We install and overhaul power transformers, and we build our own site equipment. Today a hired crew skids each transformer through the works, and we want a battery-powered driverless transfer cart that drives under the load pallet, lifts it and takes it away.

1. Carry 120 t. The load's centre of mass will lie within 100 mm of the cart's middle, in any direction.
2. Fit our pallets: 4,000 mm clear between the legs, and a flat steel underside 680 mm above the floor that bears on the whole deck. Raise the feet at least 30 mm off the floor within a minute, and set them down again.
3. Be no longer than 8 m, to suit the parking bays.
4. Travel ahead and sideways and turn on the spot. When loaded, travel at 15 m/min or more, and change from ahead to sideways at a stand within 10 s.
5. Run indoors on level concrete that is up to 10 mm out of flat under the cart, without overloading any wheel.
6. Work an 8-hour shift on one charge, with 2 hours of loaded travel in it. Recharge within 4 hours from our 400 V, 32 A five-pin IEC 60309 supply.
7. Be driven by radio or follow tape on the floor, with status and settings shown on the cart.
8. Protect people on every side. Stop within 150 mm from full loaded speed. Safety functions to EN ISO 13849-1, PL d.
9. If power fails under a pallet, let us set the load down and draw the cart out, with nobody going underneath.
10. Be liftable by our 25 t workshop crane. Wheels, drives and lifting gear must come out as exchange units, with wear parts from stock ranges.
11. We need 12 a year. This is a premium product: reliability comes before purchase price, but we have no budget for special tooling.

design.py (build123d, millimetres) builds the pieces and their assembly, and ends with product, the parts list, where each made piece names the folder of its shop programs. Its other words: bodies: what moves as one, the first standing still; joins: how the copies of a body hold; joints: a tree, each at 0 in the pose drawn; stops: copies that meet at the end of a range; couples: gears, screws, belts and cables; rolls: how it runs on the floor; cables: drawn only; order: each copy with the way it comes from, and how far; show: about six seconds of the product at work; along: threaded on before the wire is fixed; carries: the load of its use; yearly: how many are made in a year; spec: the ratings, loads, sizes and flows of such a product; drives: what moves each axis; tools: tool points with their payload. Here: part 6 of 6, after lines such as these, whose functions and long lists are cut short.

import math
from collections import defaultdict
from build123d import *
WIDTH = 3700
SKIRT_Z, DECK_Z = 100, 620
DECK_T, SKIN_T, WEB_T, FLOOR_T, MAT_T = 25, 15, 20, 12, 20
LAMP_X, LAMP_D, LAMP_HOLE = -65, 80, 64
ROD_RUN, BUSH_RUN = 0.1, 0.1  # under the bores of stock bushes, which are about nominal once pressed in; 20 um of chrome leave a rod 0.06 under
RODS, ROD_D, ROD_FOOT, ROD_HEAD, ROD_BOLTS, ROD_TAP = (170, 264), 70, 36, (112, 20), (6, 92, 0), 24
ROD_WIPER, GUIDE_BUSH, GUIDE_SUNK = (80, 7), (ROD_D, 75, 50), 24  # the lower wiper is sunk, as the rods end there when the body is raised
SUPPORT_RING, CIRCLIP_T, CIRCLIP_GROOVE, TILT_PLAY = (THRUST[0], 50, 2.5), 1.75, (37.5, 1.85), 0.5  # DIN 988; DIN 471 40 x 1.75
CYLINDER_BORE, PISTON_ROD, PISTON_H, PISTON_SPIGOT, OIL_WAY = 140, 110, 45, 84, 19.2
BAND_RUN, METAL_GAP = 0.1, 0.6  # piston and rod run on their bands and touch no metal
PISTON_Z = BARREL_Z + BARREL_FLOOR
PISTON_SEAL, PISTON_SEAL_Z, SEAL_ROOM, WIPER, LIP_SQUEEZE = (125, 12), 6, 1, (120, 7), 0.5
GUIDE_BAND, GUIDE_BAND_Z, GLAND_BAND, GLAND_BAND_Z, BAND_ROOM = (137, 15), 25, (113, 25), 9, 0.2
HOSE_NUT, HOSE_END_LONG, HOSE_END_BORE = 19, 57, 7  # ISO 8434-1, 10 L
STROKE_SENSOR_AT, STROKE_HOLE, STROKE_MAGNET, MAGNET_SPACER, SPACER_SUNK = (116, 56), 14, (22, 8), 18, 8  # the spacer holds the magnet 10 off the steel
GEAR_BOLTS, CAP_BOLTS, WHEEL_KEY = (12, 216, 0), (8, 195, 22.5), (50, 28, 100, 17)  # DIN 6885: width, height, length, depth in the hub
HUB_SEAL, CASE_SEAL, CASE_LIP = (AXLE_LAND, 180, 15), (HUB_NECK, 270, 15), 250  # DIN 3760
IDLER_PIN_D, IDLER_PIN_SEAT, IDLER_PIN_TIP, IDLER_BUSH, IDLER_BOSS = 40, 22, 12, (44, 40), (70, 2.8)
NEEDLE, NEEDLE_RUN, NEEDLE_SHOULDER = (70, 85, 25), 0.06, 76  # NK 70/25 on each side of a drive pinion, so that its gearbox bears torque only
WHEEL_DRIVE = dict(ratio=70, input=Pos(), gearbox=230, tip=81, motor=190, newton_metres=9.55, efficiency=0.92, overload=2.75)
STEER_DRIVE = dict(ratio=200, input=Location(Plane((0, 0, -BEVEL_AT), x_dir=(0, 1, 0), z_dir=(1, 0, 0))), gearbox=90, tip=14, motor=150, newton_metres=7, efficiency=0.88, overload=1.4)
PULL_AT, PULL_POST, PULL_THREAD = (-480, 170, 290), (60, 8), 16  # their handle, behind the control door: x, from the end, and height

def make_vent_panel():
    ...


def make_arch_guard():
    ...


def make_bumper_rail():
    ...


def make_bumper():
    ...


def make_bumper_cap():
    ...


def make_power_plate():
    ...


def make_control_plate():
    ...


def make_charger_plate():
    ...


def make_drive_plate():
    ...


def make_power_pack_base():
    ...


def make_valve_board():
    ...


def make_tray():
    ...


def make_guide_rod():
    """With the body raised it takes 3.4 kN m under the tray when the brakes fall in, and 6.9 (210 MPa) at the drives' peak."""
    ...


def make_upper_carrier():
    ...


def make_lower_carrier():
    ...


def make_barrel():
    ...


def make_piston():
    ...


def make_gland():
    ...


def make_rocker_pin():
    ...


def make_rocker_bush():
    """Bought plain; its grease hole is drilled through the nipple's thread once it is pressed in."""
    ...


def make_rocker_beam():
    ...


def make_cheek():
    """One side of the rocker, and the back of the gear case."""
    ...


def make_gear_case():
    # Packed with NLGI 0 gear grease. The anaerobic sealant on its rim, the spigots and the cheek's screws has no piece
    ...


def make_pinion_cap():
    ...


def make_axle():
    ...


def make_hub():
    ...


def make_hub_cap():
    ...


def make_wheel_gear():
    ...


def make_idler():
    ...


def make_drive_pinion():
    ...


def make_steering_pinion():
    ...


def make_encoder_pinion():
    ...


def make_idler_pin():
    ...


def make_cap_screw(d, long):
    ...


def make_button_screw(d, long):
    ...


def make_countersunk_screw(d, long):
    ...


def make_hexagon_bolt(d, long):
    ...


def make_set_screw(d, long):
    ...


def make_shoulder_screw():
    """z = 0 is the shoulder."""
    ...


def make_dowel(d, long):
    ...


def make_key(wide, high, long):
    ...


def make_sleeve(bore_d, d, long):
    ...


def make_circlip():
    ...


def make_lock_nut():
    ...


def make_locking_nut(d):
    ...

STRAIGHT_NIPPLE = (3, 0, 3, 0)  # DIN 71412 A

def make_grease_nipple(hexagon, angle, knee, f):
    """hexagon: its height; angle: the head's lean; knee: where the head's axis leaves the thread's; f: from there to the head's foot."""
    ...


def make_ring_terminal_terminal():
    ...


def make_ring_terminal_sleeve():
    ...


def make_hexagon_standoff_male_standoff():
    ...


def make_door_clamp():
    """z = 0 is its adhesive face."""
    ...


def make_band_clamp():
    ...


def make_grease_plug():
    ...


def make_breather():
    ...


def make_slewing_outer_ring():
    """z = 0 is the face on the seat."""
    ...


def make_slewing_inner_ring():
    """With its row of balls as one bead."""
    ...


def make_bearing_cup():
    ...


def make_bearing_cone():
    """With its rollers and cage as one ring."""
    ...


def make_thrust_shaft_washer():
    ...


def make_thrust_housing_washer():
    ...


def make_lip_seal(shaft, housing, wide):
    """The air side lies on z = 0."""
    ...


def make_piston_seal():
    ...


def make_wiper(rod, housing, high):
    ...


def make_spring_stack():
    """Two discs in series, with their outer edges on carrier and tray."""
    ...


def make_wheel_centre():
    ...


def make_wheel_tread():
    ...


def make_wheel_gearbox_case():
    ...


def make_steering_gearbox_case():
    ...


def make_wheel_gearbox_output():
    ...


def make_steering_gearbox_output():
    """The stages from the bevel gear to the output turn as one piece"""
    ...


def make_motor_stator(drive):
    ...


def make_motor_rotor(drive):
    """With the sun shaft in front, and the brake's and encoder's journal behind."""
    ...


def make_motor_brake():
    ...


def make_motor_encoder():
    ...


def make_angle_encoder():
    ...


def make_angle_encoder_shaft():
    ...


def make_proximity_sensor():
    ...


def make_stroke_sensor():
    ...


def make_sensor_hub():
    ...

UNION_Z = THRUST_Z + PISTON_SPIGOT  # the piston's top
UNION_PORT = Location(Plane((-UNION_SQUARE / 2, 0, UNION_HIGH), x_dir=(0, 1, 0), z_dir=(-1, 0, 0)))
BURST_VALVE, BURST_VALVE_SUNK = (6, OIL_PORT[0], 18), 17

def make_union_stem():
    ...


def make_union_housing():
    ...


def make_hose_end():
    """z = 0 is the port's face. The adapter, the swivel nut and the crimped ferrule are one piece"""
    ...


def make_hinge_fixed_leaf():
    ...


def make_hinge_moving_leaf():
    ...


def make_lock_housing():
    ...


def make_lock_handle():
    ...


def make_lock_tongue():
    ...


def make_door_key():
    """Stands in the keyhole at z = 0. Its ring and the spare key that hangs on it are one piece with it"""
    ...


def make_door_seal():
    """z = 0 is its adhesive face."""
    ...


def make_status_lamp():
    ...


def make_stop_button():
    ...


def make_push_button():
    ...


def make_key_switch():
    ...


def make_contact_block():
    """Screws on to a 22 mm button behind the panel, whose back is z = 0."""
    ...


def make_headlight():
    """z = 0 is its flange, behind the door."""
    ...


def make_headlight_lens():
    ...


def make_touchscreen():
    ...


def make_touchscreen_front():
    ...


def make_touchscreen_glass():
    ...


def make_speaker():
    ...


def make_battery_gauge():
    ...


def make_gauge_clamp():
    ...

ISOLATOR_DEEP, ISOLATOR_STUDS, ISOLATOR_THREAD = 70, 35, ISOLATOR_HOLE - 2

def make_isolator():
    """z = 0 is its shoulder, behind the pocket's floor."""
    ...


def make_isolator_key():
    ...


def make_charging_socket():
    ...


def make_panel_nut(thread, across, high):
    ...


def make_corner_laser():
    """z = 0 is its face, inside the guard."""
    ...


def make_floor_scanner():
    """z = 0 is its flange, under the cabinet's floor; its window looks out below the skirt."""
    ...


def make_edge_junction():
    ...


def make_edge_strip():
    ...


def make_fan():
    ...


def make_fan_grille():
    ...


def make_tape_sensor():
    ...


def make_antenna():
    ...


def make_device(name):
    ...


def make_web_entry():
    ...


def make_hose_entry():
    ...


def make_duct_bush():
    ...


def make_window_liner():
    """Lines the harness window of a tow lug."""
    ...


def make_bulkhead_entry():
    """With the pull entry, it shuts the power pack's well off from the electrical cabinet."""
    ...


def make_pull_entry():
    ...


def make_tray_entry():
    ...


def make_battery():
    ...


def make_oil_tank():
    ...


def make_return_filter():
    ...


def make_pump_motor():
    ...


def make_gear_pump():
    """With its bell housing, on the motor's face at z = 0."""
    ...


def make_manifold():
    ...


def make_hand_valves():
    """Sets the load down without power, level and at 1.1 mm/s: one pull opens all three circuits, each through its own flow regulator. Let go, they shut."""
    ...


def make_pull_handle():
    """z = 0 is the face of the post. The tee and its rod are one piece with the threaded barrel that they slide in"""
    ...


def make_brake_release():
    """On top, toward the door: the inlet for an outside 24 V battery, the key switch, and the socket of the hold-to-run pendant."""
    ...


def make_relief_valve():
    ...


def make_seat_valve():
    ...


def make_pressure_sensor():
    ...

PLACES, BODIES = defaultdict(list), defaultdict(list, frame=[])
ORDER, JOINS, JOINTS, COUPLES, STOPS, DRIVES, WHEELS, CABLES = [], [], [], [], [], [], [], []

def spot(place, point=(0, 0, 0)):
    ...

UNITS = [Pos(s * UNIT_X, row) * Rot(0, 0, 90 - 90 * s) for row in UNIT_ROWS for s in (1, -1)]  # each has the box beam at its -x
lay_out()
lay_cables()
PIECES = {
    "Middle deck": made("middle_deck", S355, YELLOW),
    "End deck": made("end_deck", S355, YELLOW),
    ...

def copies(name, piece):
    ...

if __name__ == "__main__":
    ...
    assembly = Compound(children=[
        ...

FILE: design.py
        *copies("Vent panel", make_vent_panel()),  # Vent panel
        *copies("Arch guard", make_arch_guard()),  # Arch guard
        *copies("Bumper rail", make_bumper_rail()),  # Bumper rail
        *copies("Bumper", make_bumper()),  # Bumper
        *copies("Bumper cap", make_bumper_cap()),  # Bumper cap
        *copies("Power plate", make_power_plate()),  # Power plate
        *copies("Control plate", make_control_plate()),  # Control plate
        *copies("Charger plate", make_charger_plate()),  # Charger plate
        *copies("Drive plate", make_drive_plate()),  # Drive plate
        *copies("Power pack base", make_power_pack_base()),  # Power pack base
        *copies("Valve board", make_valve_board()),  # Valve board
        *copies("Tray", make_tray()),  # Tray
        *copies("Guide rod", make_guide_rod()),  # Guide rod
        *copies("Upper carrier", make_upper_carrier()),  # Upper carrier
        *copies("Lower carrier", make_lower_carrier()),  # Lower carrier
        *copies("Guide bush", make_sleeve(*GUIDE_BUSH)),  # Guide bush
        *copies("Barrel", make_barrel()),  # Barrel
        *copies("Piston", make_piston()),  # Piston
        *copies("Gland", make_gland()),  # Gland
        *copies("Rocker pin", make_rocker_pin()),  # Rocker pin

        *copies("Rocker bush", make_rocker_bush()),  # Rocker bush
        *copies("Rocker beam", make_rocker_beam()),  # Rocker beam
        *copies("Cheek", make_cheek()),  # Cheek
        *copies("Gear case", make_gear_case()),  # Gear case
        *copies("Pinion cap", make_pinion_cap()),  # Pinion cap
        *copies("Axle", make_axle()),  # Axle
        *copies("Hub", make_hub()),  # Hub
        *copies("Hub cap", make_hub_cap()),  # Hub cap
        *copies("Wheel gear", make_wheel_gear()),  # Wheel gear
        *copies("Idler", make_idler()),  # Idler
        *copies("Drive pinion", make_drive_pinion()),  # Drive pinion
        *copies("Steering pinion", make_steering_pinion()),  # Steering pinion
        *copies("Encoder pinion", make_encoder_pinion()),  # Encoder pinion
        *copies("Idler pin", make_idler_pin()),  # Idler pin
        *copies("Slewing outer ring", make_slewing_outer_ring()),  # Slewing outer ring
        *copies("Slewing inner ring", make_slewing_inner_ring()),  # Slewing inner ring
        *copies("Bearing cup", make_bearing_cup()),  # Bearing cup
        *copies("Bearing cone", make_bearing_cone()),  # Bearing cone
        *copies("Needle bearing", make_sleeve(*NEEDLE)),  # Needle bearing
        *copies("Thrust shaft washer", make_thrust_shaft_washer()),  # Thrust shaft washer
        *copies("Thrust housing washer", make_thrust_housing_washer()),  # Thrust housing washer
        *copies("Lock nut", make_lock_nut()),  # Lock nut
        *copies("Hub seal", make_lip_seal(*HUB_SEAL)),  # Hub seal
        *copies("Case seal", make_lip_seal(*CASE_SEAL)),  # Case seal
        *copies("Piston seal", make_piston_seal()),  # Piston seal
        *copies("Wiper", make_wiper(PISTON_ROD - BAND_RUN, *WIPER)),  # Wiper
        *copies("Rod wiper", make_wiper(ROD_D - ROD_RUN, *ROD_WIPER)),  # Rod wiper
        *copies("Spring stack", make_spring_stack()),  # Spring stack
        *copies("Circlip", make_circlip()),  # Circlip
        *copies("Support ring", make_sleeve(*SUPPORT_RING)),  # Support ring
        *copies("Shoulder screw", make_shoulder_screw()),  # Shoulder screw
        *copies("Idler bush", make_sleeve(IDLER_PIN_D, *IDLER_BUSH)),  # Idler bush
        *copies("Wheel key", make_key(*WHEEL_KEY[:3])),  # Wheel key
        *copies("Guide band", make_sleeve(GUIDE_BAND[0], CYLINDER_BORE - BAND_RUN, GUIDE_BAND[1])),  # Guide band
        *copies("Gland band", make_sleeve(PISTON_ROD, *GLAND_BAND)),  # Gland band
        *copies("Breather", make_breather()),  # Breather
        *copies("Burst valve", make_sleeve(*BURST_VALVE)),  # Burst valve
        *copies("Grease nipple", make_grease_nipple(*STRAIGHT_NIPPLE)),  # Grease nipple
        *copies("Earth lug", make_ring_terminal_terminal()),  # Earth lug
        *copies("Earth lug sleeve", make_ring_terminal_sleeve()),  # Earth lug sleeve
        *copies("Door clamp", make_door_clamp()),  # Door clamp
        *copies("Door seal", make_door_seal()),  # Door seal
        *copies("Grease plug", make_grease_plug()),  # Grease plug
        *copies("Wheel centre", make_wheel_centre()),  # Wheel centre
        *copies("Wheel tread", make_wheel_tread()),  # Wheel tread
        *copies("Wheel gearbox case", make_wheel_gearbox_case()),  # Wheel gearbox case
        *copies("Wheel gearbox output", make_wheel_gearbox_output()),  # Wheel gearbox output
        *copies("Wheel motor stator", make_motor_stator(WHEEL_DRIVE)),  # Wheel motor stator
        *copies("Wheel motor rotor", make_motor_rotor(WHEEL_DRIVE)),  # Wheel motor rotor
        *copies("Wheel motor brake", make_motor_brake()),  # Wheel motor brake
        *copies("Wheel motor encoder", make_motor_encoder()),  # Wheel motor encoder
        *copies("Steering gearbox case", make_steering_gearbox_case()),  # Steering gearbox case
        *copies("Steering gearbox output", make_steering_gearbox_output()),  # Steering gearbox output
        *copies("Steering motor stator", make_motor_stator(STEER_DRIVE)),  # Steering motor stator
        *copies("Steering motor rotor", make_motor_rotor(STEER_DRIVE)),  # Steering motor rotor
        *copies("Steering motor brake", make_motor_brake()),  # Steering motor brake
        *copies("Steering motor encoder", make_motor_encoder()),  # Steering motor encoder
        *copies("Angle encoder", make_angle_encoder()),  # Angle encoder
        *copies("Angle encoder shaft", make_angle_encoder_shaft()),  # Angle encoder shaft
        *copies("Proximity sensor", make_proximity_sensor()),  # Proximity sensor
        *copies("Stroke sensor", make_stroke_sensor()),  # Stroke sensor
        *copies("Stroke magnet", make_sleeve(13.5, STROKE_MAGNET[0] - 0.1, STROKE_MAGNET[1])),  # Stroke magnet
        *copies("Magnet spacer", make_sleeve(13.5, STROKE_MAGNET[0] - 0.1, MAGNET_SPACER)),  # Magnet spacer
        *copies("Sensor hub", make_sensor_hub()),  # Sensor hub
        *copies("Union stem", make_union_stem()),  # Union stem
        *copies("Union housing", make_union_housing()),  # Union housing
        *copies("Hose end", make_hose_end()),  # Hose end
        *copies("Band clamp", make_band_clamp()),  # Band clamp
        *copies("Hinge fixed leaf", make_hinge_fixed_leaf()),  # Hinge fixed leaf
        *copies("Hinge moving leaf", make_hinge_moving_leaf()),  # Hinge moving leaf
        *copies("Lock housing", make_lock_housing()),  # Lock housing
        *copies("Lock handle", make_lock_handle()),  # Lock handle
        *copies("Lock tongue", make_lock_tongue()),  # Lock tongue
        *copies("Door key", make_door_key()),  # Door key
        *copies("Black lock housing", make_lock_housing()),  # Black lock housing
        *copies("Black lock handle", make_lock_handle()),  # Black lock handle
        *copies("Black lock tongue", make_lock_tongue()),  # Black lock tongue
        *copies("Status lamp", make_status_lamp()),  # Status lamp
        *copies("Status lamp nut", make_panel_nut(LAMP_HOLE - 1, 72, 8)),  # Status lamp nut
        *copies("Stop button", make_stop_button()),  # Stop button
        *copies("Stop button contacts", make_contact_block()),  # Stop button contacts
        *copies("Push button", make_push_button()),  # Push button
        *copies("Push button contacts", make_contact_block()),  # Push button contacts
        *copies("Key switch", make_key_switch()),  # Key switch
        *copies("Key switch contacts", make_contact_block()),  # Key switch contacts
        *copies("Headlight", make_headlight()),  # Headlight
        *copies("Headlight lens", make_headlight_lens()),  # Headlight lens
        *copies("Touchscreen", make_touchscreen()),  # Touchscreen
        *copies("Touchscreen front", make_touchscreen_front()),  # Touchscreen front
        *copies("Touchscreen glass", make_touchscreen_glass()),  # Touchscreen glass
        *copies("Speaker", make_speaker()),  # Speaker
        *copies("Battery gauge", make_battery_gauge()),  # Battery gauge
        *copies("Gauge clamp", make_gauge_clamp()),  # Gauge clamp
        *copies("Isolator", make_isolator()),  # Isolator
        *copies("Isolator nut", make_panel_nut(ISOLATOR_THREAD, 41, 7)),  # Isolator nut
        *copies("Isolator key", make_isolator_key()),  # Isolator key
        *copies("Charging socket", make_charging_socket()),  # Charging socket
        *copies("Corner laser", make_corner_laser()),  # Corner laser
        *copies("Floor scanner", make_floor_scanner()),  # Floor scanner
        *copies("Edge junction", make_edge_junction()),  # Edge junction
        *copies("Edge strip", make_edge_strip()),  # Edge strip
        *copies("Fan", make_fan()),  # Fan
        *copies("Fan grille", make_fan_grille()),  # Fan grille
        *copies("Tape sensor", make_tape_sensor()),  # Tape sensor
        *copies("Antenna", make_antenna()),  # Antenna
        *copies("Antenna nut", make_panel_nut(16, 22, 5)),  # Antenna nut
        *copies("Safety IO block", make_device("Safety IO block")),  # Safety IO block
        *copies("Main fuse", make_device("Main fuse")),  # Main fuse
        *copies("Control fuse", make_device("Control fuse")),  # Control fuse
        *copies("Mains breaker", make_device("Mains breaker")),  # Mains breaker
        *copies("Main contactor", make_device("Main contactor")),  # Main contactor
        *copies("Precharge unit", make_device("Precharge unit")),  # Precharge unit
        *copies("Bus bar block", make_device("Bus bar block")),  # Bus bar block
        *copies("Pump inverter", make_device("Pump inverter")),  # Pump inverter
        *copies("DC converter", make_device("DC converter")),  # DC converter
        *copies("Motion controller", make_device("Motion controller")),  # Motion controller
        *copies("Safety controller", make_device("Safety controller")),  # Safety controller
        *copies("Safety relay", make_device("Safety relay")),  # Safety relay
        *copies("Radio receiver", make_device("Radio receiver")),  # Radio receiver
        *copies("Terminal strip", make_device("Terminal strip")),  # Terminal strip
        *copies("Charger", make_device("Charger")),  # Charger
        *copies("Servo drive", make_device("Servo drive")),  # Servo drive
        *copies("Brake relay", make_device("Brake relay")),  # Brake relay
        *copies("Brake release", make_brake_release()),  # Brake release
        *copies("Web entry", make_web_entry()),  # Web entry
        *copies("Hose entry", make_hose_entry()),  # Hose entry
        *copies("Window liner", make_window_liner()),  # Window liner
        *copies("Duct bush", make_duct_bush()),  # Duct bush
        *copies("Bulkhead entry", make_bulkhead_entry()),  # Bulkhead entry
        *copies("Pull entry", make_pull_entry()),  # Pull entry
        *copies("Tray entry", make_tray_entry()),  # Tray entry
        *copies("Battery", make_battery()),  # Battery
        *copies("Oil tank", make_oil_tank()),  # Oil tank
        *copies("Return filter", make_return_filter()),  # Return filter
        *copies("Pump motor", make_pump_motor()),  # Pump motor
        *copies("Gear pump", make_gear_pump()),  # Gear pump
        *copies("Manifold", make_manifold()),  # Manifold
        *copies("Hand valves", make_hand_valves()),  # Hand valves
        *copies("Relief valve", make_relief_valve()),  # Relief valve
        *copies("Pull handle", make_pull_handle()),  # Pull handle
        *copies("Pull nut", make_panel_nut(PULL_THREAD, 24, 8)),  # Pull nut
        *copies("Seat valve", make_seat_valve()),  # Seat valve
        *copies("Pressure sensor", make_pressure_sensor()),  # Pressure sensor
        *copies("Standoff", make_hexagon_standoff_male_standoff()),  # Standoff
        *copies("Locking nut M4", make_locking_nut(4)),  # Locking nut M4
        *copies("Locking nut M6", make_locking_nut(6)),  # Locking nut M6
        *copies("Screw M3x6", make_cap_screw(3, 6)),  # Screw M3x6
        *copies("Screw M4x8", make_cap_screw(4, 8)),  # Screw M4x8
        *copies("Screw M5x16", make_cap_screw(5, 16)),  # Screw M5x16
        *copies("Screw M5x25", make_cap_screw(5, 25)),  # Screw M5x25
        *copies("Screw M5x30", make_cap_screw(5, 30)),  # Screw M5x30
        *copies("Screw M6x10", make_cap_screw(6, 10)),  # Screw M6x10
        *copies("Screw M6x40", make_cap_screw(6, 40)),  # Screw M6x40
        *copies("Screw M8x16", make_cap_screw(8, 16)),  # Screw M8x16
        *copies("Screw M8x20", make_cap_screw(8, 20)),  # Screw M8x20
        *copies("Screw M8x30", make_cap_screw(8, 30)),  # Screw M8x30
        *copies("Screw M8x70", make_cap_screw(8, 70)),  # Screw M8x70
        *copies("Screw M10x30", make_cap_screw(10, 30)),  # Screw M10x30
        *copies("Screw M10x45", make_cap_screw(10, 45)),  # Screw M10x45
        *copies("Screw M10x80", make_cap_screw(10, 80)),  # Screw M10x80
        *copies("Screw M12x25", make_cap_screw(12, 25)),  # Screw M12x25
        *copies("Screw M12x40", make_cap_screw(12, 40)),  # Screw M12x40
        *copies("Screw M16x60", make_cap_screw(16, 60)),  # Screw M16x60
        *copies("Screw M20x60", make_cap_screw(20, 60)),  # Screw M20x60
        *copies("Screw M20x70", make_cap_screw(20, 70)),  # Screw M20x70
        *copies("Button screw M4x8", make_button_screw(4, 8)),  # Button screw M4x8
        *copies("Button screw M4x12", make_button_screw(4, 12)),  # Button screw M4x12
        *copies("Button screw M4x16", make_button_screw(4, 16)),  # Button screw M4x16
        *copies("Button screw M5x12", make_button_screw(5, 12)),  # Button screw M5x12
        *copies("Button screw M6x12", make_button_screw(6, 12)),  # Button screw M6x12
        *copies("Button screw M6x16", make_button_screw(6, 16)),  # Button screw M6x16
        *copies("Button screw M8x16", make_button_screw(8, 16)),  # Button screw M8x16
        *copies("Button screw M10x10", make_button_screw(10, 10)),  # Button screw M10x10
        *copies("Countersunk screw M6x12", make_countersunk_screw(6, 12)),  # Countersunk screw M6x12
        *copies("Countersunk screw M6x16", make_countersunk_screw(6, 16)),  # Countersunk screw M6x16
        *copies("Bolt M8x12", make_hexagon_bolt(8, 12)),  # Bolt M8x12
        *copies("Set screw M6x16", make_set_screw(6, 16)),  # Set screw M6x16
        *copies("Set screw M8x10", make_set_screw(8, 10)),  # Set screw M8x10
        *copies("Dowel 10x30", make_dowel(10, 30)),  # Dowel 10x30
        *copies("Dowel 20x40", make_dowel(20, 40)),  # Dowel 20x40
    ])

PAYLOAD_KG = 120000
EMPTY_LIFT, LOADED_LIFT = 15, 85  # it travels at these strokes, so that each piston can float 15 either way
NUMBERS = range(1, len(UNITS) + 1)


def all_lifts(stroke):
    return {f"lift {n}": stroke for n in NUMBERS}


def all_swivels(angle):
    return {f"swivel {n}": angle for n in NUMBERS}


RELIEF_BAR = 210  # of each circuit

product = {
    "name": "120 t heavy-duty AGV transfer cart",
    "yearly": 12,
    "pieces": PIECES,
    "bodies": dict(BODIES),
    "joins": JOINS,
    "joints": JOINTS,
    "stops": STOPS,
    "couples": COUPLES,
    "drives": DRIVES,
    "rolls": {"along": [0, 1, 0], "wheels": WHEELS},
    "tools": [{"on": "Middle deck-1", "at": [0, 0, DECK_Z + MAT_T], "payload_kg": PAYLOAD_KG}],
    "carries": [{"on": ["End deck-1", "Middle deck-1", "End deck-2"], "newtons": PAYLOAD_KG * 9.81}],
    # 96 V rail: Battery, 600 A peak, by 120 mm2 leads (350 A) through Isolator, Main fuse 315 A and Main contactor (bridged by the Precharge unit) to the Bus bar block.
    #   It gives 200 A in loaded travel and 350 A for the six seconds of a loaded swivel; the pump runs only at a stand. The drives' DC limits add up to 550 A for 10 s.
    #   2 x 25 mm2 feeders, each fused at 100 A, go to the four compartments and the Pump inverter (90 A).
    # 24 V rail: DC converter, 50 A, fed through the Control fuse from ahead of the Main contactor, so that it lives whenever the Isolator is on.
    #   The fused Terminal strip feeds both controllers, the Radio receiver, the Safety relay and each compartment's Bus bar block; 42 A with everything on.
    # Safe 24 V rail, yellow cables, 16 A: from the Safety relay alone to the Valve board's supply, the blocking Seat valve, the brakes' supply in the Servo drives,
    #   and both channels of safe torque off in these and in the Pump inverter.
    # 400 V, only while charging: Charging socket, 5 x 6 mm2 to each Mains breaker and 5 x 2.5 mm2 on to its Charger; the socket's earth has its own stud on the frame.
    #   Each Charger (105 A) feeds the Battery's own charge port, which the BMS switches, and wakes a flat pack by its violet lead. The socket's pilot contact bars travel.
    # Wheel motors (8; 35 A a phase, 96 A peak) and steering motors (4; 26 A, 36 A): a Servo drive each, orange 4 x 6 + 2 x 1 mm2 cable; the pair is the drive's 24 V brake output.
    # Motor encoders (12): green cable to the same Servo drive. The drives take 96 V and their logic's 24 V from their Bus bar block, and hang on a violet CAN cable.
    # Angle encoders, Stroke sensors and Proximity sensors: grey leads to the unit's Sensor hub, one violet CAN cable to the Motion controller.
    # Pump motor: Pump inverter, orange 3 x 25 mm2. Seat valves (6, 0.6 A): a black lead each from the Valve board.
    #   One raises and one lowers each of three circuits. A circuit's two cylinders are always linked, so the body stands on three points and a warped floor shifts no load.
    #   All three drain through a seventh, the blocking valve, so one that sticks open lowers nothing after a stop.
    #   Each has its own Relief valve to the tank, on the cylinders' side of its Seat valves. The Hand valves lower all three at once without power.
    #   A centred 120 t is 144 bar and 87 % of a wheel's rating. The controller weighs the load as it lifts, shows where its centre lies,
    #   and bars travel over 165 bar, which is 100 %: at 120 t, a centre 180 ahead of the middle, 360 behind it or 135 to one side.
    # Rescue 24 V, 11 A, from an outside battery: Brake release, a black 2 x 1.5 mm2 cable to each compartment's Brake relay, and a black lead on to each Servo drive's motor terminals.
    #   At rest the relays pass the drives' brake outputs. While the pendant is held they change both poles over and lift all twelve brakes, and the vehicle is pulled by its Tow lugs.
    #   The key switch's contact goes to a Safety IO block, and bars the drives.
    # Pressure sensors, Tape sensors, Touchscreen and battery monitor: a lead each to the Motion controller. Antennas: coaxial leads to the Radio receiver.
    # Stop buttons, Floor scanners, Corner lasers and Edge strips: two channels each to their cabinet's Safety IO block and on to the Safety controller,
    #   which drops the Safety relay and the Main contactor: torque goes off, the brakes fall in and every Seat valve shuts, whatever the Motion controller does.
    # Buttons, Key switch, Status lamps, Headlights, Speakers and Battery gauges: a grey lead each to a Safety IO block.
    # Fans (1 A): eight on their compartment's Bus bar block, and the chargers' two on the rear Safety IO blocks.
    "cables": CABLES,
    "order": ORDER,
    "show": [{"move": all_swivels(90), "seconds": 1}, {"move": all_swivels(0) | all_lifts(EMPTY_LIFT), "seconds": 1}, {"move": {"roll": 900}, "seconds": 1.4},
             {"move": all_lifts(LOADED_LIFT), "seconds": 0.9}, {"move": {"roll": 0}, "seconds": 1.4}, {"move": all_lifts(0), "seconds": 0.8}],
    "spec": {"grams": 20e6, "size": [WIDTH, None, DECK_Z + MAT_T], "volts": 96, "run_hours": 8, "loads": [{"in": "Barrel-1", "bar": RELIEF_BAR}],
             "flows": [{"of": "oil", "bar": RELIEF_BAR, "in": spot(UNITS[0] * Pos(0, 0, UNION_Z) * UNION_PORT, (0, 0, HOSE_END_LONG - 5)),
                        "out": spot(UNITS[0], (0, 0, PISTON_Z + 10)), "bore": 5}]},
}
